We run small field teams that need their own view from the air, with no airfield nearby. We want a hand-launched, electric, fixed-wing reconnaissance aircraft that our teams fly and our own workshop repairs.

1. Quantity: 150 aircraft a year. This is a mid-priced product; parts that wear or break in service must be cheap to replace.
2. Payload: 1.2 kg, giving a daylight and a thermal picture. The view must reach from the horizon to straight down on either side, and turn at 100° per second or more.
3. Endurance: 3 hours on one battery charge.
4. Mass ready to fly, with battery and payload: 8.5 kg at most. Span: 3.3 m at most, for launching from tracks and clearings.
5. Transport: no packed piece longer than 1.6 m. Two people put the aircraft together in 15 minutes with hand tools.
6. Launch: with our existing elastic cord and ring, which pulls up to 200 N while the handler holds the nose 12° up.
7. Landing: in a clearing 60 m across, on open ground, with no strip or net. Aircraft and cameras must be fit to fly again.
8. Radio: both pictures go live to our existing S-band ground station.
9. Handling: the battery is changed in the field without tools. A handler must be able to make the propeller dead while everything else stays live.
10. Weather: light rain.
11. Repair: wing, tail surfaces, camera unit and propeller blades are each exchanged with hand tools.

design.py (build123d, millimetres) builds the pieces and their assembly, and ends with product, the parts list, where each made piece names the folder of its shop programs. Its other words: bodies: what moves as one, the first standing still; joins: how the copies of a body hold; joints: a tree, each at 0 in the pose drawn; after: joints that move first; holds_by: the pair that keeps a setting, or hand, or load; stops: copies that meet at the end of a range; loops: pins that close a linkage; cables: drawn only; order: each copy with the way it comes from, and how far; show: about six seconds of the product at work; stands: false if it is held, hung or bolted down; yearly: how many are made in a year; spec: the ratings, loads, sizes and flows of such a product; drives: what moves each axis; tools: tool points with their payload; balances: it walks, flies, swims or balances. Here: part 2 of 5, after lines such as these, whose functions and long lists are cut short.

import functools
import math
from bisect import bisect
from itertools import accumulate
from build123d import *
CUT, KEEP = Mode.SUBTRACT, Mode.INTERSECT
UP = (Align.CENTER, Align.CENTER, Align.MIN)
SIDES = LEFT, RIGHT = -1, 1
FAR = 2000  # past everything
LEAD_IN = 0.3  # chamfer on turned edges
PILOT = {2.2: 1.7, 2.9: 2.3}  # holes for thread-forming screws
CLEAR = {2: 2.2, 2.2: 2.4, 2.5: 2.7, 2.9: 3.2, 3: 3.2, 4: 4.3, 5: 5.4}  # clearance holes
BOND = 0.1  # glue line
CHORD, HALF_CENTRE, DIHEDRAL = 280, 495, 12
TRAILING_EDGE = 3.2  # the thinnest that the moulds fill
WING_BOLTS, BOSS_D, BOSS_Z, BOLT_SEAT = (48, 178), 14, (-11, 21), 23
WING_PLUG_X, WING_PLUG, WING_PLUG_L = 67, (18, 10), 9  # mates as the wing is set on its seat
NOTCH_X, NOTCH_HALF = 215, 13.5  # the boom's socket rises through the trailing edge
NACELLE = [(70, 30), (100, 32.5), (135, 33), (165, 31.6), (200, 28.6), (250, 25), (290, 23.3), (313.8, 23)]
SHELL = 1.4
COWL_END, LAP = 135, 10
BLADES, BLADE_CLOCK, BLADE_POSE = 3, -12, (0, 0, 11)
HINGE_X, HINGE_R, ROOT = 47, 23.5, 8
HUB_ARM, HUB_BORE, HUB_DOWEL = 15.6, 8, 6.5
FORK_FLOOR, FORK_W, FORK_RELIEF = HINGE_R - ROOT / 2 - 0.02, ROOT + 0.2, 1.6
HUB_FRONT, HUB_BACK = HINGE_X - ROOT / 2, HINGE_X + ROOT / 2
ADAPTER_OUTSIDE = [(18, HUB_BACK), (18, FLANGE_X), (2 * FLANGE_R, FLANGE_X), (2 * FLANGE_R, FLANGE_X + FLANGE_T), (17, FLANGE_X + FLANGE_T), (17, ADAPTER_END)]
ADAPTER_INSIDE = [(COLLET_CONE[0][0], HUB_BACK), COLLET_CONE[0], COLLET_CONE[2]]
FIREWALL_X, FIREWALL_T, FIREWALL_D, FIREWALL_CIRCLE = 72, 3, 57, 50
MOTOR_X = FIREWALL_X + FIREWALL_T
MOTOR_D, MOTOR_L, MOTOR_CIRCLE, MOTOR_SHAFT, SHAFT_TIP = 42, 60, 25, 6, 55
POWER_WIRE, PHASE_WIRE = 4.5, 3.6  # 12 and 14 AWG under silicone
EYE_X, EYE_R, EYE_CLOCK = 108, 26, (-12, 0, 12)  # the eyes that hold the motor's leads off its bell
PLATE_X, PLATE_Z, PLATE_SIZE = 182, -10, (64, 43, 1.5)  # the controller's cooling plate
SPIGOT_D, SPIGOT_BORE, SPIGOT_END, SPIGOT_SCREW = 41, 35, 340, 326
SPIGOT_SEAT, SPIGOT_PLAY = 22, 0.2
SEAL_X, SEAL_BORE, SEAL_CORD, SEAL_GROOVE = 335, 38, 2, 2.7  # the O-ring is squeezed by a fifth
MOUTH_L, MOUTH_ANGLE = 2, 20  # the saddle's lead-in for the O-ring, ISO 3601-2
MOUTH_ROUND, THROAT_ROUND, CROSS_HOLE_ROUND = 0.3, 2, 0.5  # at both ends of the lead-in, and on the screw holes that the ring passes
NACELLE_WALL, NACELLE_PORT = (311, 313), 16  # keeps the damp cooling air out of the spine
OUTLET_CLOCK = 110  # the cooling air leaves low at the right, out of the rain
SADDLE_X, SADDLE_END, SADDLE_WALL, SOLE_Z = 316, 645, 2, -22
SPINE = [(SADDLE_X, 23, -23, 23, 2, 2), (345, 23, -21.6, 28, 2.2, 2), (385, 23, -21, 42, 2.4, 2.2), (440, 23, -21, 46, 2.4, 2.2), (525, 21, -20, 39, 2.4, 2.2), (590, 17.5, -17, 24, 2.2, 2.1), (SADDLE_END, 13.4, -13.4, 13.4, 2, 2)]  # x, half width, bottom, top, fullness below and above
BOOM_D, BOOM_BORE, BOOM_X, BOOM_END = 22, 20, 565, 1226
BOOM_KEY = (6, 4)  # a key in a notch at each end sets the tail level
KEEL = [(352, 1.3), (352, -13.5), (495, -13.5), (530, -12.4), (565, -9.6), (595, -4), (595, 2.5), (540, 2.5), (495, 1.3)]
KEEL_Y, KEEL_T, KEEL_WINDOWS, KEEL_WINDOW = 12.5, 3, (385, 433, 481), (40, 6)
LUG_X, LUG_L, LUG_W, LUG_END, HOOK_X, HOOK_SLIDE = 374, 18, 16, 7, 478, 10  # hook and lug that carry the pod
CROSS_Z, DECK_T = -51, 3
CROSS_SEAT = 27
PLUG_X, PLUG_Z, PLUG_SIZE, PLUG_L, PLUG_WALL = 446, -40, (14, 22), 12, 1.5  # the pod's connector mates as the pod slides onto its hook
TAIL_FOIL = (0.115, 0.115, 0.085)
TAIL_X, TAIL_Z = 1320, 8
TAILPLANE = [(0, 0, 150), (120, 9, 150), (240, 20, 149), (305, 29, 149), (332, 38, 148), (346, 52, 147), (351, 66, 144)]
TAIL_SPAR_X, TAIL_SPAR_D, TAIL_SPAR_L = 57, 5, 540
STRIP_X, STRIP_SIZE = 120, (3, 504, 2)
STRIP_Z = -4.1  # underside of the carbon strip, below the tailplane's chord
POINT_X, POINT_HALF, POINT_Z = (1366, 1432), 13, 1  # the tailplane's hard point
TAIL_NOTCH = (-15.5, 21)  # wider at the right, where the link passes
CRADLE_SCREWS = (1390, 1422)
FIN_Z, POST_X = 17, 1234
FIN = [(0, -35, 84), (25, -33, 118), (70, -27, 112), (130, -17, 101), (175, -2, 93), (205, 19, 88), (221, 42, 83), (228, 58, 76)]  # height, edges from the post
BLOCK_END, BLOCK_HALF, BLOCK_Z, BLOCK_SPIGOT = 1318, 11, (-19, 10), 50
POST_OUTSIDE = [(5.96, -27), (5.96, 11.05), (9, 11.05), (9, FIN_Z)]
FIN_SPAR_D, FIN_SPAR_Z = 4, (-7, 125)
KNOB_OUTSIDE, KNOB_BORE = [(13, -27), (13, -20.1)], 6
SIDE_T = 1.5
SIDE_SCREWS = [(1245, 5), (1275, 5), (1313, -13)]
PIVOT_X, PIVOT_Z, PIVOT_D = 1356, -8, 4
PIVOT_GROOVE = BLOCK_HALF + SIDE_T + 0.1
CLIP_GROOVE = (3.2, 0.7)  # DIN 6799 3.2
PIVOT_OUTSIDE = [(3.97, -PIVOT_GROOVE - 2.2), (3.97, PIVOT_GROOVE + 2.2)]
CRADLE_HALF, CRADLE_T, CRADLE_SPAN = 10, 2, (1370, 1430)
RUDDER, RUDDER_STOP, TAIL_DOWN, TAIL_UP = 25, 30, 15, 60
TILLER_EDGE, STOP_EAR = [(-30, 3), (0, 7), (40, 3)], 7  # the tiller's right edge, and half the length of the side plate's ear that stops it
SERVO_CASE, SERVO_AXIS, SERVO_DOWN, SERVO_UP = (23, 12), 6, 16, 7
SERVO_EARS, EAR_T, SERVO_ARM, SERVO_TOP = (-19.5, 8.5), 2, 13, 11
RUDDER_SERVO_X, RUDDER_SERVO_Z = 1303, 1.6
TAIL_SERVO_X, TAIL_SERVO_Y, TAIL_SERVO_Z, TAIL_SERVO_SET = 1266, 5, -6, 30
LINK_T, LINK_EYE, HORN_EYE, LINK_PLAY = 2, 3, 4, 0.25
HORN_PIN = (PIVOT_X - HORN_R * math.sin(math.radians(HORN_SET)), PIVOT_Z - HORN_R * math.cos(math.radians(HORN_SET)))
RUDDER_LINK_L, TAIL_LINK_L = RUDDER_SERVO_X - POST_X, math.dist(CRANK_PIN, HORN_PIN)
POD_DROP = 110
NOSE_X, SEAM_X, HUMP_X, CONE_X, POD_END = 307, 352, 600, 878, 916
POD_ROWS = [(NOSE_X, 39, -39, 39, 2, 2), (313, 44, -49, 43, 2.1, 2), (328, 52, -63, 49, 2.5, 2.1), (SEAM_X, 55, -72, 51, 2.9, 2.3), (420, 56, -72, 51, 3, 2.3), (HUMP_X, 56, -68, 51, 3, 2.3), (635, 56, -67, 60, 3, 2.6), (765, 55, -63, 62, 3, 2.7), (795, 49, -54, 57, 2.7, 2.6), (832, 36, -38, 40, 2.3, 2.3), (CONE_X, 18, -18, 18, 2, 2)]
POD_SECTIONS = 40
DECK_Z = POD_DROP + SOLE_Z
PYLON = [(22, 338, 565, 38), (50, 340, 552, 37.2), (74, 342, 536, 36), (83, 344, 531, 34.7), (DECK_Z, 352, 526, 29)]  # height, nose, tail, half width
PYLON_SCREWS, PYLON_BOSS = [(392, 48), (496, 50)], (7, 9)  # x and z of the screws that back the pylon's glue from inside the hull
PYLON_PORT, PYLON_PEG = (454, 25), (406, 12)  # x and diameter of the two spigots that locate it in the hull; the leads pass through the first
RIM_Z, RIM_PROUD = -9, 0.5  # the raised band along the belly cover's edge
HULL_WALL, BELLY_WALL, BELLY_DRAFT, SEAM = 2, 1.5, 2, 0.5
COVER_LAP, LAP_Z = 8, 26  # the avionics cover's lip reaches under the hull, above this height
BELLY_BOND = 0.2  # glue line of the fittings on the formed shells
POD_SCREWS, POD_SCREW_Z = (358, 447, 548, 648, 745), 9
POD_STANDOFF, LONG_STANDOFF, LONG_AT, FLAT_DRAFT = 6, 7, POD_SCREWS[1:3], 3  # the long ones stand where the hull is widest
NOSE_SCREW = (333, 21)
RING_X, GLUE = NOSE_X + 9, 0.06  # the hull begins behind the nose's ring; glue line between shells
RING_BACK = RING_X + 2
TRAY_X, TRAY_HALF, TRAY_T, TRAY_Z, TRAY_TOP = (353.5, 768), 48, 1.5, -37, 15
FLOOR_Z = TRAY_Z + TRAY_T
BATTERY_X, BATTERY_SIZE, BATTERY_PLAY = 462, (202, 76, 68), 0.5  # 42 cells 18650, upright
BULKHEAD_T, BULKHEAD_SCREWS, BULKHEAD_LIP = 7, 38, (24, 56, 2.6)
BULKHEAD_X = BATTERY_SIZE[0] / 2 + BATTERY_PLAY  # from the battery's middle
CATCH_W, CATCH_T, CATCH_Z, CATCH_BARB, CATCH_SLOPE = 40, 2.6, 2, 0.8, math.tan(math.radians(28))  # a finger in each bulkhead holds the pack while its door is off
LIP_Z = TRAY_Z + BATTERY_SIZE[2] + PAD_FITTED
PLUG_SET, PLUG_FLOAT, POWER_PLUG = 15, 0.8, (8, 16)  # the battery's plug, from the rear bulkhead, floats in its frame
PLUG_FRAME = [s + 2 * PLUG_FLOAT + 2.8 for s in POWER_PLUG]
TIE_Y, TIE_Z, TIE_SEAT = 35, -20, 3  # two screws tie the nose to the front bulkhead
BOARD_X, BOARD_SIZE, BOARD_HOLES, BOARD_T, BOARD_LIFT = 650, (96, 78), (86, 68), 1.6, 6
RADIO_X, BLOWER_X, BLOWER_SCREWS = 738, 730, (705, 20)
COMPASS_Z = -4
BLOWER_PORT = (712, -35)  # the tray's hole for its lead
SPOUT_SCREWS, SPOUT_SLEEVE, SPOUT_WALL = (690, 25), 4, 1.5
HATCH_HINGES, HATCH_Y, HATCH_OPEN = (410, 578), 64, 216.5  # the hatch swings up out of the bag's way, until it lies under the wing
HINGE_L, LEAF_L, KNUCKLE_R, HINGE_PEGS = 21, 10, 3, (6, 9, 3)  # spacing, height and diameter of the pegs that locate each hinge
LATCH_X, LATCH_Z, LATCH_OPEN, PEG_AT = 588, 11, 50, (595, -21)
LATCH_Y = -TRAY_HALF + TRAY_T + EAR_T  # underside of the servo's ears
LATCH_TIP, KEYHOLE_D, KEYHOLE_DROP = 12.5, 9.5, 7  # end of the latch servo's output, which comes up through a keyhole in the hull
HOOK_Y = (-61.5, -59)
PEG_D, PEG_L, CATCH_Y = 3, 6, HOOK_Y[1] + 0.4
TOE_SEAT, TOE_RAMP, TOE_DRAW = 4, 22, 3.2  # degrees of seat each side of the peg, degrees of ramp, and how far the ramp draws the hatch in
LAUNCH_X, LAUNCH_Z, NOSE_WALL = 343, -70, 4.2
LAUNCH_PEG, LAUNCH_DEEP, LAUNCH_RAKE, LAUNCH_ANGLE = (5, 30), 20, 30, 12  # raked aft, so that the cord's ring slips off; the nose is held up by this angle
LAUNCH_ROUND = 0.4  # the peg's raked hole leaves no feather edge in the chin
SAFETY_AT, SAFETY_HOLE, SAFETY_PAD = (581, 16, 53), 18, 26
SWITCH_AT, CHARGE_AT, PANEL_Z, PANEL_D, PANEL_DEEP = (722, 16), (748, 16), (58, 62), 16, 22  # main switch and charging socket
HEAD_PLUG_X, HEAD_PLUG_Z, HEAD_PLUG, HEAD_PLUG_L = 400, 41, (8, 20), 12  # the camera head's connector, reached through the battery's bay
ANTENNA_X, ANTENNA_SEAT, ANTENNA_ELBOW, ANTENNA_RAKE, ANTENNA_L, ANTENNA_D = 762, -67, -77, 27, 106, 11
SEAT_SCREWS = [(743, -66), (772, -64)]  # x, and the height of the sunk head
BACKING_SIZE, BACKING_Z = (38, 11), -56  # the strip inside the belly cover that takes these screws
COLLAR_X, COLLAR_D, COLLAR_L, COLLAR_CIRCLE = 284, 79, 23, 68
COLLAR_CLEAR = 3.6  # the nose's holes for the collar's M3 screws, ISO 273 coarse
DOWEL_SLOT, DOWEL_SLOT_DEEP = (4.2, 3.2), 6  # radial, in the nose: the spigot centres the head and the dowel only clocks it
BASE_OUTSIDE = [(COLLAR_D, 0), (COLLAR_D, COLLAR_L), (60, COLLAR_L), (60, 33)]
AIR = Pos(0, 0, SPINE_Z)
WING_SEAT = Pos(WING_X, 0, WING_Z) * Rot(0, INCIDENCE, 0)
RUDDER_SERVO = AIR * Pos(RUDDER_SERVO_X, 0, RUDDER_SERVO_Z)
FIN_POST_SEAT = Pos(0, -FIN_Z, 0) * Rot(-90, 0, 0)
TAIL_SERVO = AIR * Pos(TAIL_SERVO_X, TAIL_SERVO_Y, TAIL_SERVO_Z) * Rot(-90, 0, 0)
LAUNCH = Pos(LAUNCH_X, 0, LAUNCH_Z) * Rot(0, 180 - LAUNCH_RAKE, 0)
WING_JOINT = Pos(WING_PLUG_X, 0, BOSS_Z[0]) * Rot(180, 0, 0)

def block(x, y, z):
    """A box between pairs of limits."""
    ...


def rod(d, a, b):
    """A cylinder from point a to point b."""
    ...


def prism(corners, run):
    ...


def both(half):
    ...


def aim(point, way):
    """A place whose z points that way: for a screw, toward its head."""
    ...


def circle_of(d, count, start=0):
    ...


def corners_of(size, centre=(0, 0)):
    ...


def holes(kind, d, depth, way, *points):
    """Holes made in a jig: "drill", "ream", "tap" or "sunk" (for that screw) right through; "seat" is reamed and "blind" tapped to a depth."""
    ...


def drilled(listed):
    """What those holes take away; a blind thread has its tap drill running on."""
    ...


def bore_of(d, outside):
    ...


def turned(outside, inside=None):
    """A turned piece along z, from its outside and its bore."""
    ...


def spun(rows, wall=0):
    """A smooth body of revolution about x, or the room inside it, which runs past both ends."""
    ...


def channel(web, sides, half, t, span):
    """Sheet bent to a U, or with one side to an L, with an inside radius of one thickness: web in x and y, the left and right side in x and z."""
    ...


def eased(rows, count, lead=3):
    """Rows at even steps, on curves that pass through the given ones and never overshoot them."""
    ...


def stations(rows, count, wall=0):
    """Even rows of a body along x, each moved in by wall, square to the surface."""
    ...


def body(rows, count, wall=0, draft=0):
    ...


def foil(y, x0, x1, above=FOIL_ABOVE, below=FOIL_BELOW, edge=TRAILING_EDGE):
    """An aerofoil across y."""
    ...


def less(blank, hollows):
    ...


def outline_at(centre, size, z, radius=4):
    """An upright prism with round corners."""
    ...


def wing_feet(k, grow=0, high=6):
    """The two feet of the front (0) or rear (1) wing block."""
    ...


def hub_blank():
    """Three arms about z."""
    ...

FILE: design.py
def hub_holes():
    out = holes("drill", HUB_BORE + 0.1, ROOT, (0, 0, -1), (0, 0, ROOT)) + holes("drill", 2.1, ROOT, (0, 0, -1), (HUB_DOWEL, 0, ROOT))
    for k in range(BLADES):
        turn = Rot(0, 0, k * 360 / BLADES)
        way = (turn * Pos(0, -1, 0)).position
        out += holes("ream", 3, HUB_ARM, way, (turn * Pos(-HINGE_R, HUB_ARM / 2, ROOT / 2)).position)
    return out


def make_hub():
    with BuildPart() as hub:
        extrude(hub_blank(), ROOT)
        with BuildSketch():  # the forks, relieved at their corners so that each blade's heel meets a flat floor
            with PolarLocations(FORK_FLOOR, BLADES, 180):
                Rectangle(HUB_ARM, FORK_W, align=(Align.MIN, Align.CENTER))
                with Locations([(0, side * (FORK_W / 2 - FORK_RELIEF)) for side in SIDES]):
                    Circle(FORK_RELIEF)
        extrude(amount=ROOT, mode=CUT)
        add(drilled(hub_holes()), mode=CUT)
    return hub.part


ADAPTER_HOLES = holes("seat", 2, 4.5, (0, 0, 1), (HUB_DOWEL, 0, HUB_BACK))


def make_prop_adapter():
    """The drive plate: the hub's nut draws the collet into its taper, and its flange stops the folding blades."""
    with BuildPart() as adapter:
        add(turned(ADAPTER_OUTSIDE, ADAPTER_INSIDE))
        add(drilled(ADAPTER_HOLES), mode=CUT)
    return adapter.part


def make_firewall():
    with BuildPart() as firewall:
        with BuildSketch():
            Circle(FIREWALL_D / 2)
            Circle(7, mode=CUT)
            with Locations(circle_of(MOTOR_CIRCLE, 4, 45) + circle_of(FIREWALL_CIRCLE - 1, 4, 45)):
                Circle(CLEAR[3] / 2, mode=CUT)
            with Locations(circle_of(36, 4)):
                Circle(6, mode=CUT)  # cooling air
        extrude(amount=FIREWALL_T)
    return firewall.part


def make_cowl():
    with BuildPart() as cowl:
        add(spun(NACELLE))
        add(spun(NACELLE, SHELL), mode=CUT)
        for y, z in circle_of(FIREWALL_CIRCLE - 1, 4, 45):
            add(block((MOTOR_X, MOTOR_X + 10), both(3), (MOTOR_D / 2 + 0.7, 30.1)).moved(Rot(math.degrees(math.atan2(-y, z)), 0, 0)))
            add(rod(PILOT[2.9], (MOTOR_X, y, z), (MOTOR_X + 8.5, y, z)), mode=CUT)
        add(block((EYE_X - 3, EYE_X + 3), both(9), (EYE_R - 3.6, EYE_R + 7)) & spun(NACELLE, SHELL / 2))
        add([rod(PHASE_WIRE + 0.5, (EYE_X - 4, 0, EYE_R), (EYE_X + 4, 0, EYE_R)).moved(Rot(turn, 0, 0)) for turn in EYE_CLOCK], mode=CUT)
        add(block((COWL_END - 0.15, FAR), both(50), both(50)), mode=CUT)
    return cowl.part


def make_nacelle():
    end, lap = NACELLE[-1][0], 2 * (NACELLE[2][1] - SHELL) - 0.15
    with BuildPart() as nacelle:
        add(spun(NACELLE))
        add(spun(NACELLE, SHELL), mode=CUT)
        add(block((0, COWL_END + 0.15), both(50), both(50)), mode=CUT)
        add([rod(lap, (COWL_END - LAP, 0, 0), (COWL_END + 1, 0, 0)), rod(lap + 1, (COWL_END + 0.15, 0, 0), (COWL_END + 3, 0, 0))])
        add(rod(lap - 2 * SHELL, (0, 0, 0), (COWL_END + 4, 0, 0)), mode=CUT)
        add([rod(SPIGOT_D + 3.5, (end - 4, 0, 0), (SADDLE_X, 0, 0)), rod(SPIGOT_D, (end, 0, 0), (SPIGOT_END, 0, 0))])  # the shoulder butts on the saddle
        add([rod(SPIGOT_BORE, (end - 5, 0, 0), (NACELLE_WALL[0], 0, 0)), rod(SPIGOT_BORE, (NACELLE_WALL[1], 0, 0), (SPIGOT_END, 0, 0)), rod(NACELLE_PORT, (end - 5, 0, 0), (SPIGOT_END, 0, 0))], mode=CUT)
        with BuildSketch(Plane.YZ.offset(SEAL_X)):
            Circle(SPIGOT_D)
            Circle(SEAL_BORE / 2, mode=CUT)
        extrude(amount=SEAL_GROOVE / 2, both=True, mode=CUT)
        chamfer(nacelle.faces().sort_by(Axis.X)[-1].outer_wire().edges(), 0.8)
        for side in SIDES:
            ledge = block((PLATE_X - 30, PLATE_X + 30), (side * 17, side * 40), (PLATE_Z - 2, PLATE_Z - 0.05))
            add(ledge & spun(NACELLE, SHELL / 2))
            add(rod(7, (SPIGOT_SCREW, 0, side * 14), (SPIGOT_SCREW, 0, side * 19.5)))
            add(rod(PILOT[2.9], (SPIGOT_SCREW, 0, side * 10), (SPIGOT_SCREW, 0, side * 25)), mode=CUT)
            add(outline_at((235, side * 4), (34, 4), (10, 40), 1.9).moved(Rot(-OUTLET_CLOCK, 0, 0)), mode=CUT)
    return nacelle.part


def make_cooling_plate():
    with BuildPart() as plate:
        with BuildSketch():
            RectangleRounded(*PLATE_SIZE[:2], 3)
        extrude(amount=PLATE_SIZE[2])
    return plate.part


@functools.cache
def spine_body(wall=0):
    return body(SPINE, 20, wall)


def wing_root(grow):
    """The wing's section where it passes through the spine."""
    return Solid.extrude(Face(foil(-40, -grow, CHORD + grow, edge=TRAILING_EDGE + 2 * grow)), Vector(0, 80, 0)).moved(WING_SEAT)


def over_wing(grow):
    return block((-grow, CHORD + grow), both(39), (0.4, 60)).moved(WING_SEAT)


def boom_key(x0, x1, play=0):
    """A key under the boom, or with no play its notch."""
    return block((x0, x1), both((BOOM_KEY[1] - play) / 2), (-BOOM_D / 2 - 0.2, 1 - BOOM_BORE / 2))


def nacelle_socket():
    """The room for the nacelle's spigot and its two screws; on its way in, the O-ring meets only a cone and rounded edges."""
    bore, front, floor = (SPIGOT_D + SPIGOT_PLAY) / 2, SADDLE_X - 1, SPIGOT_END + 1.5
    mouth, throat = (SADDLE_X, bore + MOUTH_L * math.tan(math.radians(MOUTH_ANGLE))), (SADDLE_X + MOUTH_L, bore)
    with BuildPart() as socket:
        with BuildSketch() as section:
            Polygon((front, 0), (floor, 0), (floor, bore), throat, mouth, (SADDLE_X, SPIGOT_D), (front, SPIGOT_D), align=None)
            for corner, radius in ((mouth, MOUTH_ROUND), (throat, THROAT_ROUND)):
                fillet(section.vertices().sort_by_distance(corner)[0], radius)
        revolve(axis=Axis.X)
        add(rod(CLEAR[2.9], (SPIGOT_SCREW, 0, -30), (SPIGOT_SCREW, 0, 30)))
        fillet(socket.edges().filter_by(GeomType.BSPLINE), CROSS_HOLE_ROUND)
    return socket.part


def make_saddle():
    """Takes the nacelle in front and the boom behind, carries the wing above and hooks into the pylon below."""
    with BuildPart() as saddle:
        add(spine_body())
        add(spine_body(SADDLE_WALL) & block((0, BOOM_X - 3), both(50), both(60)), mode=CUT)
        add(spine_body(SADDLE_WALL / 2) & block((SADDLE_X, SPIGOT_END + 1), both(30), both(40)))
        add(block((LUG_X - 20, HOOK_X + 36), both(13), (SOLE_Z, SOLE_Z + 4)))
        for side in SIDES:  # cheeks that the keels are bonded to
            add(spine_body(SADDLE_WALL / 2) & block((SPIGOT_END, BOOM_X), (side * (KEEL_Y - 0.1), side * 30), (-30, 20)))
        add(spine_body(SADDLE_WALL / 2) & block((BOOM_X - 22, BOOM_X), both(30), (-30, 20)))
        add([wing_root(0.4), over_wing(0.3)], mode=CUT)
        add(rod(2 * NOTCH_HALF - 1, (BOOM_X - 2, 0, 0), (SADDLE_END, 0, 0)))
        add([rod(BOOM_D + 0.1, (BOOM_X, 0, 0), (FAR, 0, 0)), rod(17, (BOOM_X - 24, 0, 0), (BOOM_X, 0, 0)), nacelle_socket()], mode=CUT)
        add(boom_key(BOOM_X - 1, BOOM_X + BOOM_KEY[0] - 0.5, BOND))
        for k, (x, foot) in enumerate(zip(WING_BOLTS, (-31, -28))):  # each post is bridged to the cheeks, over the leads
            add([part.moved(WING_SEAT) for part in (rod(12, (x, 0, foot), (x, 0, BOSS_Z[0])), block((x - 5, x + 5), both(KEEL_Y), (BOSS_Z[0] - 5.5, BOSS_Z[0])))])
            add(rod(6, (x, 0, BOSS_Z[0] - 10), (x, 0, BOSS_Z[0])).moved(WING_SEAT), mode=CUT)  # for M5 inserts
            add([seat.moved(WING_SEAT) for seat in wing_feet(k, 0.3)], mode=CUT)
        add(outline_at((0, 0), (WING_PLUG[0], WING_PLUG[1] - 2), (WING_PLUG_L + BOND, 19), 1).moved(WING_SEAT * WING_JOINT))  # the wing plug's pedestal
        add(outline_at((LUG_X, 0), (LUG_L, LUG_W), (CROSS_Z - LUG_END, SOLE_Z), 1))
        chamfer(saddle.faces().sort_by(Axis.Z)[0].edges(), 0.8)
        add([rod(CLEAR[4], (LUG_X, -20, CROSS_Z), (LUG_X, 20, CROSS_Z)), outline_at((LUG_X, 0), (LUG_L - 7, LUG_W - 7), (CROSS_Z - LUG_END, SOLE_Z - 5), 2)], mode=CUT)
        under = SOLE_Z - DECK_T - 0.15
        with BuildSketch(Plane.XZ):
            Polygon((HOOK_X - 8, SOLE_Z), (HOOK_X - 8, under - 6), (HOOK_X + 8 + HOOK_SLIDE, under - 6), (HOOK_X + 8 + HOOK_SLIDE, under - 1), (HOOK_X + 5 + HOOK_SLIDE, under), (HOOK_X + 8, under), (HOOK_X + 8, SOLE_Z), align=None)
        extrude(amount=LUG_W / 2, both=True)
        low, high = (PLUG_Z + way * (PLUG_SIZE[0] / 2 + BOND) for way in (-1, 1))
        add(block((PLUG_X - PLUG_L - PLUG_WALL, PLUG_X), both(PLUG_SIZE[1] / 2 + PLUG_WALL), (low - PLUG_WALL, SOLE_Z + 1)))  # the stirrup for the pod's plug, open to the leads above
        add([block((PLUG_X - PLUG_L - BOND, PLUG_X), both(PLUG_SIZE[1] / 2 + BOND), (low, high)), block((PLUG_X - PLUG_L - BOND, PLUG_X), both(PLUG_SIZE[1] / 2), (low, SOLE_Z))], mode=CUT)
        add(outline_at((PLUG_X - PLUG_L / 2, 0), (PLUG_L + 8, PLUG_SIZE[1]), (SOLE_Z + 1, -10), 2) + block((PLUG_X - PLUG_L, PLUG_X), both(PLUG_SIZE[1] / 2), (high, -10)), mode=CUT)
        floor = [(x + 0.3 * ((x == KEEL[5][0]) - (x == KEEL[0][0])), z - 0.1) for x, z in KEEL[1:6]]
        for side in SIDES:
            add(prism([(x, side * (KEEL_Y - 0.1), z) for x, z in [(floor[0][0], 12), *floor, (floor[-1][0], 12)]], (0, side * (KEEL_T + 0.2), 0)), mode=CUT)
            add(rod(6.2, (SPIGOT_SCREW, 0, side * SPIGOT_SEAT), (SPIGOT_SCREW, 0, side * 30)), mode=CUT)
    return saddle.part


def make_keel():
    """Carries the tail's and the nacelle's bending past the wing's seat, drawn flat."""
    with BuildPart() as keel:
        with BuildSketch():
            with BuildLine():
                Polyline(KEEL, close=True)
            make_face()
            with Locations([(x, (KEEL[0][1] + KEEL[1][1]) / 2) for x in KEEL_WINDOWS]):
                SlotOverall(*KEEL_WINDOW, mode=CUT)
        extrude(amount=KEEL_T)
    return keel.part


def make_wing_fairing():
    """The spine's back over the wing; the wing bolts go through its two posts."""
    with BuildPart() as fairing:
        add(spine_body())
        add(spine_body(SHELL), mode=CUT)
        add(over_wing(-0.1), mode=KEEP)
        add([wing_root(0.3), rod(2 * NOTCH_HALF - 0.4, (BOOM_X - 3, 0, 0), (FAR, 0, 0))], mode=CUT)
        for x in WING_BOLTS:
            add(rod(12, (x, 0, BOSS_Z[1]), (x, 0, 50)).moved(WING_SEAT) & spine_body(SHELL / 2))
            add([rod(9, (x, 0, BOLT_SEAT), (x, 0, 50)).moved(WING_SEAT), rod(CLEAR[5], (x, 0, 0), (x, 0, 50)).moved(WING_SEAT)], mode=CUT)
    return fairing.part.solids().sort_by(SortBy.VOLUME)[-1]


def make_carbon_rod(d, length, bore=0):
    with BuildPart() as stock:
        Cylinder(d / 2, length, align=UP)
        if bore:
            Cylinder(bore / 2, length, align=UP, mode=CUT)
    return stock.part


def make_boom():
    """Cut to length and notched at both ends by the tube's supplier."""
    with BuildPart() as boom:
        with BuildSketch(Plane.YZ.offset(BOOM_X)):
            Circle(BOOM_D / 2)
            Circle(BOOM_BORE / 2, mode=CUT)
        extrude(amount=BOOM_END - BOOM_X)
        add([boom_key(BOOM_X, BOOM_X + BOOM_KEY[0]), boom_key(BOOM_END - BOOM_KEY[0], BOOM_END)], mode=CUT)
    return boom.part


# ---------------------------------------------------------------- tail

@functools.cache
def tailplane_body():
    half = eased(TAILPLANE, 20)
    return Solid.make_loft([foil(*row, TAIL_FOIL, TAIL_FOIL) for row in [(-y, x0, x1) for y, x0, x1 in half[:0:-1]] + half])


def tailplane_parts():
    """The tailplane's blank, and its hollows: the notch, the hard point's pocket and the carbon strip's groove."""
    front, rear = (x - TAIL_X for x in POINT_X)
    strip = block((STRIP_X - STRIP_SIZE[0] / 2 - 0.05, STRIP_X + STRIP_SIZE[0] / 2 + 0.05), both(STRIP_SIZE[1] / 2 + 0.5), (-10, STRIP_Z + STRIP_SIZE[2] + 0.05))
    return tailplane_body(), [block((-10, front), TAIL_NOTCH, both(12)), block((front - 1, rear + 0.1), both(POINT_HALF + 0.1), both(12)), strip]


def tail_spar():
    return rod(TAIL_SPAR_D, (TAIL_SPAR_X, -TAIL_SPAR_L / 2, 0), (TAIL_SPAR_X, TAIL_SPAR_L / 2, 0))


def make_tailplane():
    blank, hollows = tailplane_parts()
    return less(blank, [*hollows, tail_spar()])


def make_hard_point():
    """Straddles the tailplane's spar; its front face meets the side plates at the landing angle."""
    front, rear = (x - TAIL_X for x in POINT_X)
    sole = POINT_Z - TAIL_Z
    with BuildPart() as point:
        add(block((front, rear), both(POINT_HALF), (0, 20)) & tailplane_body())
        add(block((front, rear), both(POINT_HALF), (sole, 0.5)))
        with BuildSketch(Plane.XZ):
            with Locations((TAIL_SPAR_X, -5)):
                SlotCenterToCenter(10, TAIL_SPAR_D + 0.1, rotation=90)
        extrude(amount=20, both=True, mode=CUT)
        add([rod(4, (x - TAIL_X, 0, sole), (x - TAIL_X, 0, sole + 8)) for x in CRADLE_SCREWS], mode=CUT)  # for M3 inserts
        add(outline_at((sum(CRADLE_SCREWS) / 2 - TAIL_X, 0), (20, 20), (sole, 2), 3), mode=CUT)
    return point.part


def make_tail_strip():
    with BuildPart() as strip:
        Box(*STRIP_SIZE, align=UP)
    return strip.part


@functools.cache
def fin_body():
    """The fin lying down: its height runs along y."""
    return Solid.make_loft([foil(*row, TAIL_FOIL, TAIL_FOIL) for row in eased(FIN, 24)])


def make_fin_post():
    """The fin's journal; the fin's carbon spar is bonded into it."""
    with BuildPart() as post:
        add(turned(POST_OUTSIDE))
        with Locations((0, 0, FIN_Z)):
            Hole(FIN_SPAR_D / 2 + 0.05, FIN_Z - FIN_SPAR_Z[0] + 1)
    return post.part


def fin_spar():
    return rod(FIN_SPAR_D, (0, 0, FIN_SPAR_Z[0]), (0, 0, FIN_SPAR_Z[1])).moved(FIN_POST_SEAT)


def make_fin():
    return less(fin_body(), [fin_spar()])

TILLER_HOLES = holes("tap", 2, LINK_T, (0, 0, -1), (0, -SERVO_ARM, LINK_T))


def tiller_shoulder(end):
    """Root and tip of the shoulder that lies square on that end of the side plate's ear when the fin is at its stop."""
    return [Vector(end * STOP_EAR, y).rotate(Axis.Z, -end * RUDDER_STOP) for y in (BLOCK_HALF - 2, BLOCK_HALF + SIDE_T + 2)]


def tiller_sketch():
    front, middle, rear = TILLER_EDGE
    with BuildSketch() as tiller:
        with BuildLine():
            Polyline((front[0], -3), (-7, -5.5), (-3.5, -SERVO_ARM - 3.5), (3.5, -SERVO_ARM - 3.5), (7, -5.5), (rear[0], -3), rear, *tiller_shoulder(1)[::-1], middle, *tiller_shoulder(-1), front, close=True)
        make_face()
        fillet(tiller.vertices(), 2)
        Circle(POST_OUTSIDE[2][0] / 2 + 0.05, mode=CUT)
    return tiller.sketch


def make_tiller():
    """The fin's root rib, with the horn for the rudder link."""
    with BuildPart() as tiller:
        extrude(tiller_sketch(), LINK_T, dir=(0, 0, 1))
        add(drilled(TILLER_HOLES), mode=CUT)
    return tiller.part


KNOB_Z = (KNOB_OUTSIDE[0][1] + KNOB_OUTSIDE[1][1]) / 2
KNOB_HOLES = holes("tap", 3, 4.5, (1, 0, 0), (-KNOB_OUTSIDE[0][0] / 2, 0, KNOB_Z))


def make_fin_collar():
    with BuildPart() as collar:
        add(turned(KNOB_OUTSIDE, bore_of(KNOB_BORE, KNOB_OUTSIDE)))
        add(drilled(KNOB_HOLES), mode=CUT)
    return collar.part


def servo_pocket():
    """The room that a servo is lowered into, with the pilot holes of its two screws."""
    (length, width), gap = SERVO_CASE, 0.25
    return [block((SERVO_AXIS - length - gap, SERVO_AXIS + gap), both(width / 2 + gap), (-SERVO_DOWN - 1, 1)),
            block((SERVO_EARS[0] - 2.6, SERVO_EARS[1] + 2.6), both(width / 2 + gap), (0, 15)),
            *(rod(PILOT[2.2], (x, 0, -6), (x, 0, 0)) for x in SERVO_EARS)]


def make_tail_block():
    """Plugs into the boom; holds the fin's bushes and both servos between the side plates."""
    low, high = BLOCK_Z
    with BuildPart() as piece:
        with BuildSketch(Plane.XZ) as side:
            Polygon((BOOM_END, low), (BLOCK_END, low), (BLOCK_END, high), (BOOM_END, high), align=None)
            fillet(side.vertices().group_by(Axis.Y)[0], 2)
        extrude(amount=BLOCK_HALF, both=True)
        add(rod(BOOM_BORE - 0.1, (BOOM_END - BLOCK_SPIGOT, 0, 0), (BOOM_END + 1, 0, 0)))
        chamfer(piece.faces().sort_by(Axis.X)[0].edges(), 0.8)
        add(boom_key(BOOM_END - BOOM_KEY[0] + 0.5, BOOM_END + 1, BOND))
        add(rod(15, (0, 0, 0), (BOOM_END - 3, 0, 0)), mode=CUT)
        add(block((BOOM_END - 4, POST_X + 6), both(6.5), (-6, 3)), mode=CUT)
        add([rod(8, (POST_X, 0, low), (POST_X, 0, high)), block((POST_X - 5, POST_X + 6), both(20), (-12, 3))], mode=CUT)
        add(block((POST_X, RUDDER_SERVO_X - 17), (-20, -4), (-17, -11)), mode=CUT)  # the leads' channel
        add(block((POST_X, TAIL_SERVO_X - 17), (-20, -4), (-17, -2)), mode=CUT)
        add(block((TAIL_SERVO_X + 9, RUDDER_SERVO_X - 17), (-20, 3), (-17, -9)), mode=CUT)
        add(block((POST_X + 10, TAIL_SERVO_X + 16), (-2, 7), (low, low + 4.5)), mode=CUT)
        for servo in (RUDDER_SERVO, TAIL_SERVO):
            add([cut.moved(AIR.inverse() * servo) for cut in servo_pocket()], mode=CUT)
        add([rod(PILOT[2.2], (x, -20, z), (x, 20, z)) for x, z in SIDE_SCREWS], mode=CUT)
    return piece.part


SIDE_HOLES = holes("ream", PIVOT_D, SIDE_T, (0, 0, -1), (PIVOT_X - POST_X, PIVOT_Z, SIDE_T))


def side_sketch(side):
    """A side plate about the fin's post. Its sloping rear edge is the tailplane's landing stop; the right one's ear stops the fin both ways."""
    pivot, tilt = Vector(PIVOT_X - POST_X, PIVOT_Z), math.radians(TAIL_UP)
    out, along, top = Vector(math.cos(tilt), math.sin(tilt)), Vector(-math.sin(tilt), math.cos(tilt)), BLOCK_Z[1] - 1
    foot = pivot + out * (POINT_X[0] - PIVOT_X - 0.02)
    stop = [foot + along * ((z - foot.Y) / along.Y) for z in (TAIL_Z - 4, top)]
    with BuildSketch() as plate:
        with BuildLine():
            Polyline((-4, top - 8), (-4, BLOCK_Z[0] + 3), (8, BLOCK_Z[0]), (BLOCK_END - POST_X + 4, BLOCK_Z[0]), pivot + (4, -6.5), pivot + (7.5, -2), pivot + (6.5, 4), *stop, (4, top), close=True)
        make_face()
        fillet([v for v in plate.vertices() if v.Y < TAIL_Z - 5 or v.X < 10], 3)
        with Locations([(x - POST_X, z) for x, z in SIDE_SCREWS]):
            Circle(CLEAR[2.2] / 2, mode=CUT)
        if side == RIGHT:
            Polygon((-4, top - 10), (STOP_EAR, top - 10), (STOP_EAR, FIN_Z - 0.5), (-STOP_EAR, FIN_Z - 0.5), (-STOP_EAR, top + 3), align=None)
            with Locations((TAIL_SERVO_X - POST_X + sum(SERVO_EARS) / 2, TAIL_SERVO_Z)):
                RectangleRounded(SERVO_EARS[1] - SERVO_EARS[0] + 5.5, SERVO_CASE[1] + 1.5, 1, mode=CUT)
    return plate.sketch


def side_plate(side):
    with BuildPart() as plate:
        extrude(side_sketch(side), SIDE_T, dir=(0, 0, 1))
        add(drilled(SIDE_HOLES), mode=CUT)
    return plate.part


def make_left_side_plate():
    return side_plate(LEFT)


def make_right_side_plate():
    return side_plate(RIGHT)


# The cradle is drawn on its back, about its pivot: z runs down from the hard point, and y to the left.
CRADLE = AIR * Pos(PIVOT_X, 0, POINT_Z) * Rot(180, 0, 0)
CRADLE_BENDS = tuple(x - PIVOT_X for x in CRADLE_SPAN)
CRADLE_PIVOT, CRADLE_HORN = POINT_Z - PIVOT_Z, (HORN_PIN[0] - PIVOT_X, POINT_Z - HORN_PIN[1])
CRADLE_HOLES = holes("ream", 5.5, 2 * CRADLE_HALF, (0, 1, 0), (0, -CRADLE_HALF, CRADLE_PIVOT)) + holes("drill", 3.1, CRADLE_T, (0, 1, 0), (CRADLE_HORN[0], -CRADLE_HALF, CRADLE_HORN[1]))


def cradle_sketches():
    (x0, x1), root, (horn_x, horn_z) = CRADLE_BENDS, 2 * CRADLE_T, CRADLE_HORN
    with BuildSketch() as web:
        with Locations(((x0 + x1) / 2, 0)):
            Rectangle(x1 - x0, 2 * (CRADLE_HALF - root))
        with Locations([(x - PIVOT_X, 0) for x in CRADLE_SCREWS]):
            Circle(CLEAR[3] / 2, mode=CUT)
    cheeks = []
    for horn in ([(horn_x - 5, horn_z + 2.5), (horn_x + 2, horn_z + 5)], [(-6, 16)]):
        with BuildSketch() as cheek:
            with BuildLine():
                Polyline((x1, root), (x0, root), (x0, root + 0.5), (-6, root + 0.5), *horn, (8, 17), (x1 - 20, 17), (x1 - 16, 8), (x1, 8), close=True)
            make_face()
            fillet([v for v in cheek.vertices() if v.Y > root + 1 or v.X < 0], 2.5)
        cheeks.append(cheek.sketch)
    return web.sketch, cheeks


def make_tail_cradle():
    with BuildPart() as cradle:
        add(channel(*cradle_sketches(), CRADLE_HALF, CRADLE_T, CRADLE_BENDS))
        add(drilled(CRADLE_HOLES), mode=CUT)
    return cradle.part


def make_pivot_pin():
    d, wide = CLIP_GROOVE
    with BuildPart() as pin:
        add(turned(PIVOT_OUTSIDE))
        with Locations([(0, 0, side * (PIVOT_GROOVE + wide / 2)) for side in SIDES]):
            add(rod(PIVOT_D + 1, (0, 0, -wide / 2), (0, 0, wide / 2)) - rod(d, (0, 0, -1), (0, 0, 1)), mode=CUT)
    return pin.part


def link_sketch(length, far_eye=LINK_EYE):
    with BuildSketch() as link:
        with Locations((length / 2, 0)):
            SlotCenterToCenter(length, far_eye + 3.4)
    return link.sketch


def link_holes(length, far_eye=LINK_EYE):
    return holes("ream", LINK_EYE, LINK_T, (0, 0, -1), (0, 0, LINK_T)) + holes("ream", far_eye, LINK_T, (0, 0, -1), (length, 0, LINK_T))


def link(*sizes):
    with BuildPart() as piece:
        extrude(link_sketch(*sizes), LINK_T)
        add(drilled(link_holes(*sizes)), mode=CUT)
    return piece.part


def make_rudder_link():
    return link(RUDDER_LINK_L)


def make_tailplane_link():
    return link(TAIL_LINK_L, HORN_EYE)


# ---------------------------------------------------------------- pod

@functools.cache
def pod_body(wall=0):
    return body(POD_ROWS, POD_SECTIONS, wall, BELLY_DRAFT)


@functools.cache
def pylon_body(wall=0):
    rows = eased(PYLON if not wall else [(PYLON[0][0] - 1, *PYLON[0][1:]), *PYLON[1:3], (DECK_Z - DECK_T, 346, 528, 33)], 8, 4)
    plans = []
    for z, x0, x1, half in rows:
        x0, x1 = x0 + wall, x1 - 2 * wall
        fullness = (2.6 * (half - 2.3 - wall) / (x1 - x0),) * 3
        plans.append(foil(0, x0, x1, fullness, fullness, 8 - 1.5 * wall).moved(Pos(0, 0, z) * Rot(90, 0, 0)))
    return Solid.make_loft(plans)


def pod_side(x, z, wall=0):
    """The pod's half width at a height above its axis."""
    _, half, _, top, _, power = min(stations(POD_ROWS, 300, wall), key=lambda row: abs(row[0] - x))
    return half * (1 - (z / top) ** power) ** (1 / power)


def cover_holes(xs):
    """The countersunk screws of a pod cover, just under its surface."""
    return [h for side in SIDES for x in xs for h in holes("sunk", 2.5, 4, (0, -side, 0), (x, side * round(pod_side(x, POD_SCREW_Z) - 0.3, 1), POD_SCREW_Z))]


@functools.cache
def on_hull(x, z, side, wall=0):
    """A place on the pod's back, or under its wall, that points out square to the surface."""
    slopes = (pod_side(x - 6, z, wall) - pod_side(x + 6, z, wall)) / 12, (pod_side(x, z - 0.1, wall) - pod_side(x, z + 0.1, wall)) / 0.2
    return aim((x, side * pod_side(x, z, wall), z), (slopes[0], side, slopes[1]))


def nose_screw(side):
    """Where a screw ties the hull to the nose's sleeve."""
    return on_hull(*NOSE_SCREW, side) * Pos(0, 0, -0.3)


def pylon_screws():
    """Under the hull's wall, with their heads inward."""
    return [on_hull(x, z - HULL_WALL, side, HULL_WALL) * Rot(180, 0, 0) * Pos(0, 0, 0.1) for x, z in PYLON_SCREWS for side in SIDES]


def hole_at(kind, d, place, above, depth):
    """A hole along a place's axis, drilled against its z from that far above it."""
    start, ahead = ((place * Pos(0, 0, z)).position for z in (above, above - 1))
    return holes(kind, d, depth, ahead - start, start)


def standoff_flats(xs, outside):
    """What lies outside, or inside, of the drafted flats that bear on the tray's standoffs."""
    (low, high), far, flats = (-9, POD_SCREW_Z + 2.2), 60 if outside else 40, []
    for x in xs:
        face = TRAY_HALF - TRAY_T + (LONG_STANDOFF if x in LONG_AT else POD_STANDOFF) + 0.02
        section = [(face, high), (face + (high - low) * math.tan(math.radians(FLAT_DRAFT)), low), (far, low), (far, high)]
        flats += [prism([(x - 3.5, side * y, z) for y, z in section], (7, 0, 0)) for side in SIDES]
    return Compound(flats)


def cover_room(xs, wall):
    """The room under a pod cover."""
    with BuildPart() as room:
        add([pod_body(wall), standoff_flats(xs, False)])
        add(standoff_flats(xs, True), mode=CUT)
    return room.part


def hinge_pegs(x):
    spread, z, _ = HINGE_PEGS
    return [(x + way * spread, POD_ROWS[4][1], z) for way in SIDES]


def make_hatch_hinge():
    """The fixed half of a hatch hinge: a plate that is pegged and bonded to the hull, and two knuckles."""
    x, gap = HATCH_HINGES[0], LEAF_L / 2 + 0.3
    with BuildPart() as knuckles:
        add(outline_at((0, -8.5), (HINGE_L, 15), (50, 57), 2).moved(Pos(x, 0, 0) * Rot(-90, 0, 0)))
        for way in SIDES:
            with BuildSketch(Plane.YZ.offset(x + way * gap)):
                with Locations((HATCH_Y, 0)):
                    Circle(KNUCKLE_R)
                Polygon((56.5, 1.5), (HATCH_Y, 0.8), (HATCH_Y + 1.5, 2.6), (56.5, 11), align=None)
            extrude(amount=way * (HINGE_L / 2 - gap))
        add([pod_body(-BELLY_BOND), rod(CLEAR[2.5], (x - 20, HATCH_Y, 0), (x + 20, HATCH_Y, 0))], mode=CUT)
        add([rod(HINGE_PEGS[2] - 2 * BOND, (x, y + 0.5, z), (x, y - HULL_WALL, z)) for x, y, z in hinge_pegs(x)])
    return knuckles.part


CROSS = POD_DROP + CROSS_Z
HULL_X, HULL_SCREWS, AVIONICS_SCREWS = (RING_X, HUMP_X - 0.15), POD_SCREWS[:3], POD_SCREWS[3:]


def hull_holes():
    down, crown = (0, 0, -1), POD_ROWS[4][3] + 1
    return [*cover_holes(HULL_SCREWS), *(h for side in SIDES for h in hole_at("sunk", 2.5, nose_screw(side), 0, 4)),
            *(h for place in pylon_screws() for h in hole_at("drill", CLEAR[2.9], place * Rot(180, 0, 0), HULL_WALL + 1, HULL_WALL + 2)),
            *(h for x, d in (PYLON_PORT, PYLON_PEG) for h in holes("drill", d, 6, down, (x, 0, crown))), *holes("drill", SAFETY_HOLE, 9, down, (*SAFETY_AT[:2], crown)),
            *holes("drill", HINGE_PEGS[2], 4, (0, -1, 0), *(peg for x in HATCH_HINGES for peg in hinge_pegs(x))),
            *holes("drill", KEYHOLE_D, 6, (0, 1, 0), *((LATCH_X, -POD_ROWS[4][1] - 1, LATCH_Z - drop) for drop in (0, KEYHOLE_DROP)))]


def make_pod_hull():
    """The pod's back over the battery."""
    with BuildPart() as hull:
        add(pod_body() & block(HULL_X, both(99), (SEAM, 99)))
        add(cover_room(HULL_SCREWS, HULL_WALL), mode=CUT)
        add(drilled(hull_holes()), mode=CUT)
    return hull.part


def pylon_room():
    """The pylon's hollow over its floor, round the block for the saddle's lug, the cross bolt's tube and the holder of the pod's socket."""
    lug = block((LUG_X - LUG_L / 2 - HOOK_SLIDE - 2.6, LUG_X + LUG_L / 2 + 3), both(LUG_W / 2 + 2.6), (0, 99))
    holder = block((PLUG_X + 0.3, PLUG_X + PLUG_L + PLUG_WALL), both(PLUG_SIZE[1] / 2 + PLUG_WALL), (POD_DROP + PLUG_Z - PLUG_SIZE[0] / 2, 99))
    bosses = [rod(PYLON_BOSS[0], (0, 0, 0), (0, 0, -HULL_WALL - PYLON_BOSS[1])).moved(place) for place in pylon_screws()]
    return less(pylon_body(HULL_WALL), [lug + rod(12, (LUG_X, -50, CROSS), (LUG_X, 50, CROSS)), holder, Compound(bosses), pod_body(-BOND - SHELL)])


def make_pylon():
    """Bonded and screwed onto the hull, it hangs the pod on the saddle's hook and lug. The head's socket is bonded under its front spigot."""
    deck, socket, crown = (DECK_Z - DECK_T - 1, 99), POD_DROP + PLUG_Z, POD_ROWS[4][3]
    with BuildPart() as pylon:
        add(pylon_body())
        add(pylon_room(), mode=CUT)
        add(pod_body(-BOND), mode=CUT)
        for (x, d), end in ((PYLON_PORT, crown - HULL_WALL - 1.5), (PYLON_PEG, HEAD_PLUG_Z + HEAD_PLUG[0] / 2 + BOND)):
            add(rod(d - 2 * BOND, (x, 0, end), (x, 0, crown + 0.5)))
        chamfer(pylon.faces().sort_by(Axis.Z).filter_by(Plane.XY)[:2].edges(), LEAD_IN)
        add([block((LUG_X - LUG_L / 2 - HOOK_SLIDE - 0.2, LUG_X + LUG_L / 2 + 0.2), both(LUG_W / 2 + 0.2), (0, 99)),
             block((HOOK_X - 8.3 - HOOK_SLIDE, HOOK_X + 8.3), both(LUG_W / 2 + 0.2), deck),
             block((PLUG_X - PLUG_L - PLUG_WALL - HOOK_SLIDE - 0.3, PLUG_X + 0.3), both(PLUG_SIZE[1] / 2 + PLUG_WALL + 0.3), deck),
             block((PLUG_X, PLUG_X + PLUG_L + BOND), both(PLUG_SIZE[1] / 2 + BOND), (socket - 10, socket + PLUG_SIZE[0] / 2 + BOND)),
             rod(PYLON_PORT[1] - 2 * SHELL, (PYLON_PORT[0], 0, 0), (PYLON_PORT[0], 0, crown + 5)),
             *(rod(PILOT[2.9], (0, 0, 0), (0, 0, -20)).moved(place) for place in pylon_screws())], mode=CUT)
        add([rod(d, (LUG_X, y0, CROSS), (LUG_X, y1, CROSS)) for d, y0, y1 in ((CLEAR[4], -CROSS_SEAT, CROSS_SEAT - 5), (7.6, -50, -CROSS_SEAT), (5, CROSS_SEAT - 5, 50))], mode=CUT)  # for an M4 insert at the right
    return pylon.part


def make_safety_seat():
    """Bonded over a hole in the hull, it holds the safety plug's socket upright."""
    x, y, z = SAFETY_AT
    with BuildPart() as seat:
        add(rod(SAFETY_PAD, (x, y, z - 10), SAFETY_AT))
        chamfer(seat.edges().sort_by(Axis.Z)[-1], 1)
        add([pod_body(-BOND), outline_at((x, y), [s + 2 * BOND for s in POWER_PLUG[::-1]], (0, 99), 1)], mode=CUT)
    return seat.part


def make_avionics_cover():
    """Its lip slides under the hull, so that rain runs off over the joint; a pad on its back takes the main switch and the charging socket."""
    middle, lap = ((SWITCH_AT[0] + CHARGE_AT[0]) / 2, SWITCH_AT[1]), HULL_WALL + 0.2
    lip = block((HUMP_X - COVER_LAP - 1, HUMP_X + 4), both(99), (LAP_Z, 99)) - pod_body(lap + SHELL)
    with BuildPart() as cover:
        add(pod_body() & block((HUMP_X + 0.15, FAR), both(99), (SEAM, 99)))
        add([pod_body(lap) & block((HUMP_X - COVER_LAP, HUMP_X + 1), both(99), (LAP_Z + 1, 99)), outline_at(middle, (58, 28), (50, PANEL_Z[1]), 8)])
        add(less(cover_room(AVIONICS_SCREWS, SHELL), [lip, outline_at(middle, (56, 26), (PANEL_Z[0], 99), 7)]), mode=CUT)
        add(outline_at(middle, (54, 24), (45, PANEL_Z[0]), 6), mode=CUT)
        add([*(rod(PANEL_D + 0.3, (*at, 45), (*at, 99)) for at in (SWITCH_AT, CHARGE_AT)), *drilled(cover_holes(AVIONICS_SCREWS))], mode=CUT)
    return cover.part


def make_pod_nose():
    """The ring that carries the camera head, and the chin that takes the launching cord's pull; its sleeve is bonded into the hull."""
    with BuildPart() as nose:
        add(pod_body() & block((0, SEAM_X), both(99), both(99)))
        add(block((RING_X - GLUE, FAR), both(99), (SEAM - GLUE, 99)) - pod_body(HULL_WALL + GLUE), mode=CUT)
        add(pod_body(NOSE_WALL) & block((RING_BACK, FAR), both(99), both(99)), mode=CUT)
        add(rod(BASE_OUTSIDE[-1][0] + 0.3, (0, 0, 0), (SEAM_X, 0, 0)), mode=CUT)
        add([rod(COLLAR_CLEAR, (0, y, z), (RING_BACK, y, z)) for y, z in circle_of(COLLAR_CIRCLE, 4, 45)], mode=CUT)
        for side in SIDES:
            add(rod(9, (SEAM_X - 14, side * TIE_Y, TIE_Z), (TRAY_X[0], side * TIE_Y, TIE_Z)))
            add(block((SEAM_X - 22, SEAM_X), (side * TIE_Y, side * 60), (TIE_Z - 2, TIE_Z + 2)) & pod_body(NOSE_WALL / 2))
            add(rod(4, (TRAY_X[0] - 9, side * TIE_Y, TIE_Z), (TRAY_X[0], side * TIE_Y, TIE_Z)), mode=CUT)  # for M3 inserts
        with BuildSketch(Plane.YZ.offset(NOSE_X)):
            with Locations((0, -COLLAR_CIRCLE / 2)):
                SlotOverall(*DOWEL_SLOT, rotation=90)
        extrude(amount=DOWEL_SLOT_DEEP, mode=CUT)  # for the roll base's dowel
        add([rod(7, (0, 0, -HULL_WALL - 1), (0, 0, -7.5)).moved(nose_screw(side)) for side in SIDES])
        add([rod(3.5, (0, 0, 0), (0, 0, -7.5)).moved(nose_screw(side)) for side in SIDES], mode=CUT)  # for M2.5 inserts
        boss = rod(12, (0, 0, 5), (0, 0, -LAUNCH_DEEP - 2)) + block((0, 25), both(2), (5, -LAUNCH_DEEP - 2))  # the launch peg's boss, with a rib to the chin
        add(boss.moved(LAUNCH) & pod_body(NOSE_WALL / 2))
        add(rod(LAUNCH_PEG[0] + BOND, (0, 0, 10), (0, 0, -LAUNCH_DEEP)).moved(LAUNCH), mode=CUT)
        fillet(nose.edges(Select.LAST).filter_by(GeomType.BSPLINE), LAUNCH_ROUND)
    return nose.part


def make_tail_cone():
    length, radius = POD_END - CONE_X, POD_ROWS[-1][1] - 0.3
    with BuildPart() as cone:
        with BuildSketch():
            Polygon((GLUE, radius), (length, 1), (length, 0), (length - 5, 0), (7, 12.5), (GLUE, 12.5), align=None)
        revolve(axis=Axis.X)
        lip = pod_body(SHELL + GLUE) - pod_body(2 * SHELL + GLUE)
        add((lip & block((CONE_X - 8, FAR), both(99), (SEAM, 99))).moved(Pos(-CONE_X, 0, 0)))
        add(block((GLUE, 16), both(20), (COMPASS_Z - 1.2, COMPASS_Z - 0.05)) & Solid.make_cone(13.6, 9, 18, Plane((-2, 0, 0), z_dir=(1, 0, 0))))  # the compass's shelf
    return cone.part


BELLY_X = (SEAM_X + SEAM + 0.3, CONE_X - 0.8)
BELLY_HOLES = holes("drill", 8, 12, (0, 0, 1), (ANTENNA_X, 0, ANTENNA_SEAT - 1)) + holes("drill", CLEAR[2.2], 12, (0, 0, 1), *((x, 0, ANTENNA_SEAT - 1) for x, _ in SEAT_SCREWS))


def make_belly_cover():
    """The airbag's hatch: the whole underside of the pod, from the nose's seam to the tail cone."""
    with BuildPart() as belly:
        add(pod_body() & block(BELLY_X, both(99), (-99, -SEAM)))
        add(pod_body(-RIM_PROUD) & block(BELLY_X, both(99), (RIM_Z, -SEAM)))
        add(pod_body(BELLY_WALL), mode=CUT)
        add(pod_body(BELLY_WALL - RIM_PROUD) & block((0, FAR), both(99), (RIM_Z + BELLY_WALL, 0)), mode=CUT)
        add(drilled(BELLY_HOLES), mode=CUT)
    return belly.part


def make_hatch_leaf():
    x = HATCH_HINGES[0]
    with BuildPart() as leaf:
        with BuildSketch(Plane.YZ.offset(x)):
            with Locations((HATCH_Y, 0)):
                Circle(KNUCKLE_R)
            Polygon((52, -2.5), (52, -11), (58, -11), (HATCH_Y + 1.5, -2.6), (HATCH_Y, 0), align=None)
        extrude(amount=LEAF_L / 2, both=True)
        add(outline_at((0, 13), (26, 17), (50, 58), 2).moved(Pos(x, 0, 0) * Rot(-90, 0, 0)))
        add(pod_body(-BELLY_BOND - RIM_PROUD) & block((x - 20, x + 20), (0, 99), (RIM_Z - 0.5, 9)), mode=CUT)
        add([pod_body(-BELLY_BOND), rod(CLEAR[2.5] + 0.1, (x - 20, HATCH_Y, 0), (x + 20, HATCH_Y, 0))], mode=CUT)
    return leaf.part


def make_latch_catch():
    """Bonded to the belly cover with the hook shut, which sets it; the peg's head keeps it from slipping out sideways."""
    with BuildPart() as catch:
        with BuildSketch(Plane.XZ.offset(50)):
            with Locations(PEG_AT):
                RectangleRounded(14, 14, 3)
                Circle(PEG_D / 2 + 0.05, mode=CUT)
        extrude(amount=-CATCH_Y - 50)
        add(pod_body(-BELLY_BOND), mode=CUT)
    return catch.part


def make_latch_hook():
    """Drawn about the servo's output, as it hangs. The peg's seat is an arc about that axis, so that no load turns the hook; the toe's ramp draws the hatch shut."""
    x, z = PEG_AT[0] - LATCH_X, PEG_AT[1] - LATCH_Z
    seat, tip = math.hypot(x, z) + PEG_D / 2 + 0.02, TOE_SEAT + TOE_RAMP
    at = lambda r, turn: (r * math.sin(angle := math.atan2(x, -z) + math.radians(turn)), -r * math.cos(angle))
    back = seat + TOE_DRAW + 1.8
    with BuildPart() as hook:
        with BuildSketch(Plane.XZ.offset(-HOOK_Y[1])) as outline:
            with BuildLine():
                Polyline(at(seat, -TOE_SEAT), (5.5, -14), (5.5, 0), (-5.5, 0), at(back, -18))
                RadiusArc(at(back, -18), at(back, tip), -back)
                Line(at(back, tip), at(seat + TOE_DRAW, tip))
                ThreePointArc(at(seat + TOE_DRAW, tip), at(seat + TOE_DRAW / 2, TOE_SEAT + TOE_RAMP / 2), at(seat, TOE_SEAT))
                RadiusArc(at(seat, TOE_SEAT), at(seat, -TOE_SEAT), seat)
            make_face()
            fillet(outline.vertices().sort_by_distance(at(back, -18))[0], 2.5)
            Circle(5.5)
        extrude(amount=HOOK_Y[1] - HOOK_Y[0])
        add(rod(8, (0, HOOK_Y[1], 0), (0, LATCH_Y - 8.3, 0)))
        add(rod(5.1, (0, LATCH_Y, 0), (0, LATCH_Y - LATCH_TIP, 0)) & block((-9, 1.85), both(99), both(9)), mode=CUT)  # keyed to the output's flat
        add([rod(CLEAR[2], (0, 0, 0), (0, -99, 0)), rod(4.4, (0, LATCH_Y - LATCH_TIP - 2.5, 0), (0, -99, 0))], mode=CUT)
    return hook.part


def make_antenna_seat():
    with BuildPart() as seat:
        with BuildSketch(Plane.XY.offset(ANTENNA_SEAT)):
            with Locations((ANTENNA_X - 5, 0)):
                SlotOverall(42, 16)
            with Locations((ANTENNA_X, 0)):
                Circle(3.05, mode=CUT)
            with Locations([(x, 0) for x, _ in SEAT_SCREWS]):
                Circle(CLEAR[2.2] / 2, mode=CUT)
        extrude(amount=8)
        add([pod_body(-BELLY_BOND), *(rod(4.6, (x, 0, ANTENNA_SEAT), (x, 0, z)) for x, z in SEAT_SCREWS)], mode=CUT)
    return seat.part


def make_antenna_backing():
    """The belly cover is clamped between it and the antenna's seat; it also keeps the screws' points off the bag."""
    (front, _), (rear, _) = SEAT_SCREWS
    with BuildPart() as backing:
        with BuildSketch(Plane.XY.offset(BACKING_Z)):
            with Locations(((front + rear) / 2, 0)):
                SlotOverall(*BACKING_SIZE)
            with Locations((ANTENNA_X, 0)):
                Circle(3.2, mode=CUT)
        extrude(amount=ANTENNA_SEAT - BACKING_Z)
        add(rod(6, (rear, 0, BACKING_Z), (rear, 0, BACKING_Z + 2)))
        add(pod_body(BELLY_WALL + BELLY_BOND), mode=KEEP)
        add([rod(PILOT[2.2], (x, 0, ANTENNA_SEAT), (x, 0, 0)) for x in (front, rear)], mode=CUT)
    return backing.part


SPOUT_FEET = [(SPOUT_SCREWS[0], side * SPOUT_SCREWS[1]) for side in SIDES]
TRAY_HOLES = [h for side in SIDES for h in holes("drill", 4.2, TRAY_T, (0, -side, 0), *((x, side * TRAY_HALF, POD_SCREW_Z - TRAY_Z) for x in POD_SCREWS))]
TRAY_HOLES += holes("drill", 4.2, TRAY_T, (0, 0, -1), *((x, y, TRAY_T) for x, y in corners_of(BOARD_HOLES, (BOARD_X, 0)) + SPOUT_FEET))
BULKHEAD_FEET = [(BATTERY_X + end * (BULKHEAD_X + BULKHEAD_T / 2), side * BULKHEAD_SCREWS) for end in (-1, 1) for side in SIDES]
BAG_STUD = (BULKHEAD_FEET[0][0], 0)


def tray_sketches():
    """The tray's floor and its two walls; heights count from its underside."""
    (x0, x1), root, top, latch = TRAY_X, 2 * TRAY_T, TRAY_TOP - TRAY_Z, LATCH_Z - TRAY_Z
    with BuildSketch() as floor:
        with Locations(((x0 + x1) / 2, 0)):
            Rectangle(x1 - x0, 2 * (TRAY_HALF - root))
        with Locations((BATTERY_X, 0)):  # the battery goes in from below
            RectangleRounded(2 * BULKHEAD_X, BATTERY_SIZE[1] + 2 * BATTERY_PLAY, 2, mode=CUT)
        with Locations((BOARD_X, 0)):
            RectangleRounded(66, 56, 6, mode=CUT)
        with Locations(BULKHEAD_FEET + [BAG_STUD] + [(BLOWER_SCREWS[0], side * BLOWER_SCREWS[1]) for side in SIDES]):
            Circle(CLEAR[3] / 2, mode=CUT)
        with Locations(BLOWER_PORT):
            Circle(4, mode=CUT)
    walls = []
    for side in SIDES:
        tab = [(LATCH_X + 16, top), (LATCH_X + 10, latch + 13), (LATCH_X - 10, latch + 13), (LATCH_X - 16, top)] if side == LEFT else []
        with BuildSketch() as wall:
            with BuildLine():
                Polyline((x0, root), (x1, root), (x1, top), *tab, (x0, top), close=True)
            make_face()
            fillet([v for v in wall.vertices() if v.Y > root + 1], 2)
            with Locations([(x, top / 2) for x in (402, 497, 697)]):
                RectangleRounded(72, 30, 8, mode=CUT)
            if side == LEFT:
                with Locations((LATCH_X, latch + SERVO_AXIS - SERVO_CASE[0] / 2)):
                    Rectangle(SERVO_CASE[1] + 0.5, SERVO_CASE[0] + 0.5, mode=CUT)
                with Locations([(LATCH_X, latch + ear) for ear in SERVO_EARS]):
                    Circle(CLEAR[2] / 2, mode=CUT)
        walls.append(wall.sketch)
    return floor.sketch, walls


def make_tray():
    """The pod's keel: battery in front, avionics behind, the airbag underneath."""
    with BuildPart() as tray:
        add(channel(*tray_sketches(), TRAY_HALF, TRAY_T, TRAY_X))
        add(drilled(TRAY_HOLES), mode=CUT)
    return tray.part


def make_bulkhead():
    """Bonded into the tray at each end of the battery; its finger snaps into the pack. The rear one holds the battery's plug and the door's studs, the front one the nose's ties."""
    (reach, wide, thick), lip, wall = BULKHEAD_LIP, LIP_Z - FLOOR_Z, TRAY_HALF - TRAY_T - 0.2
    half = [(wall - 2, 0), (wall, 2), (wall, 24), (wall - 8, lip - 8), (wide / 2 + 2, lip + thick)]
    with BuildPart() as bulkhead:
        with BuildSketch(Plane.YZ):
            Polygon(*half, *((-y, z) for y, z in half[::-1]), align=None)
            with Locations((0, -FLOOR_Z)):
                RectangleRounded(wide, wide, 4, mode=CUT)  # a driver reaches the collar's screws through it
        extrude(amount=BULKHEAD_T)
        add(block((-reach, 0), both(wide / 2), (lip, lip + thick)))
        add(outline_at((-PLUG_SET, 0), [s + 2 * BOND for s in PLUG_FRAME], (lip, lip + thick), 1), mode=CUT)
        with BuildSketch(Plane.XZ):
            top, barb = CATCH_Z - FLOOR_Z, -BATTERY_PLAY - CATCH_BARB
            Polygon((0, 0), (CATCH_T, 0), (CATCH_T, top), (-BATTERY_PLAY, top), (barb, top - CATCH_SLOPE * CATCH_BARB), (barb, top - 2), (0, top - 5.5), align=None)
        extrude(amount=CATCH_W / 2, both=True)
        add(rod(4, (BULKHEAD_T / 2, 0, 0), (BULKHEAD_T / 2, 0, 7)), mode=CUT)  # for the insert of the bag's stud
        for side in SIDES:
            add(block((-8, 0), (side * (BATTERY_SIZE[1] / 2 + BATTERY_PLAY), side * wall), (2, 24)))
            add(rod(4, (BULKHEAD_T / 2, side * BULKHEAD_SCREWS, 0), (BULKHEAD_T / 2, side * BULKHEAD_SCREWS, 9)), mode=CUT)  # for M3 inserts
            add([rod(d, (0, side * TIE_Y, TIE_Z - FLOOR_Z), (deep, side * TIE_Y, TIE_Z - FLOOR_Z)) for d, deep in ((CLEAR[3], BULKHEAD_T), (6, BULKHEAD_T - TIE_SEAT))], mode=CUT)
    return bulkhead.part
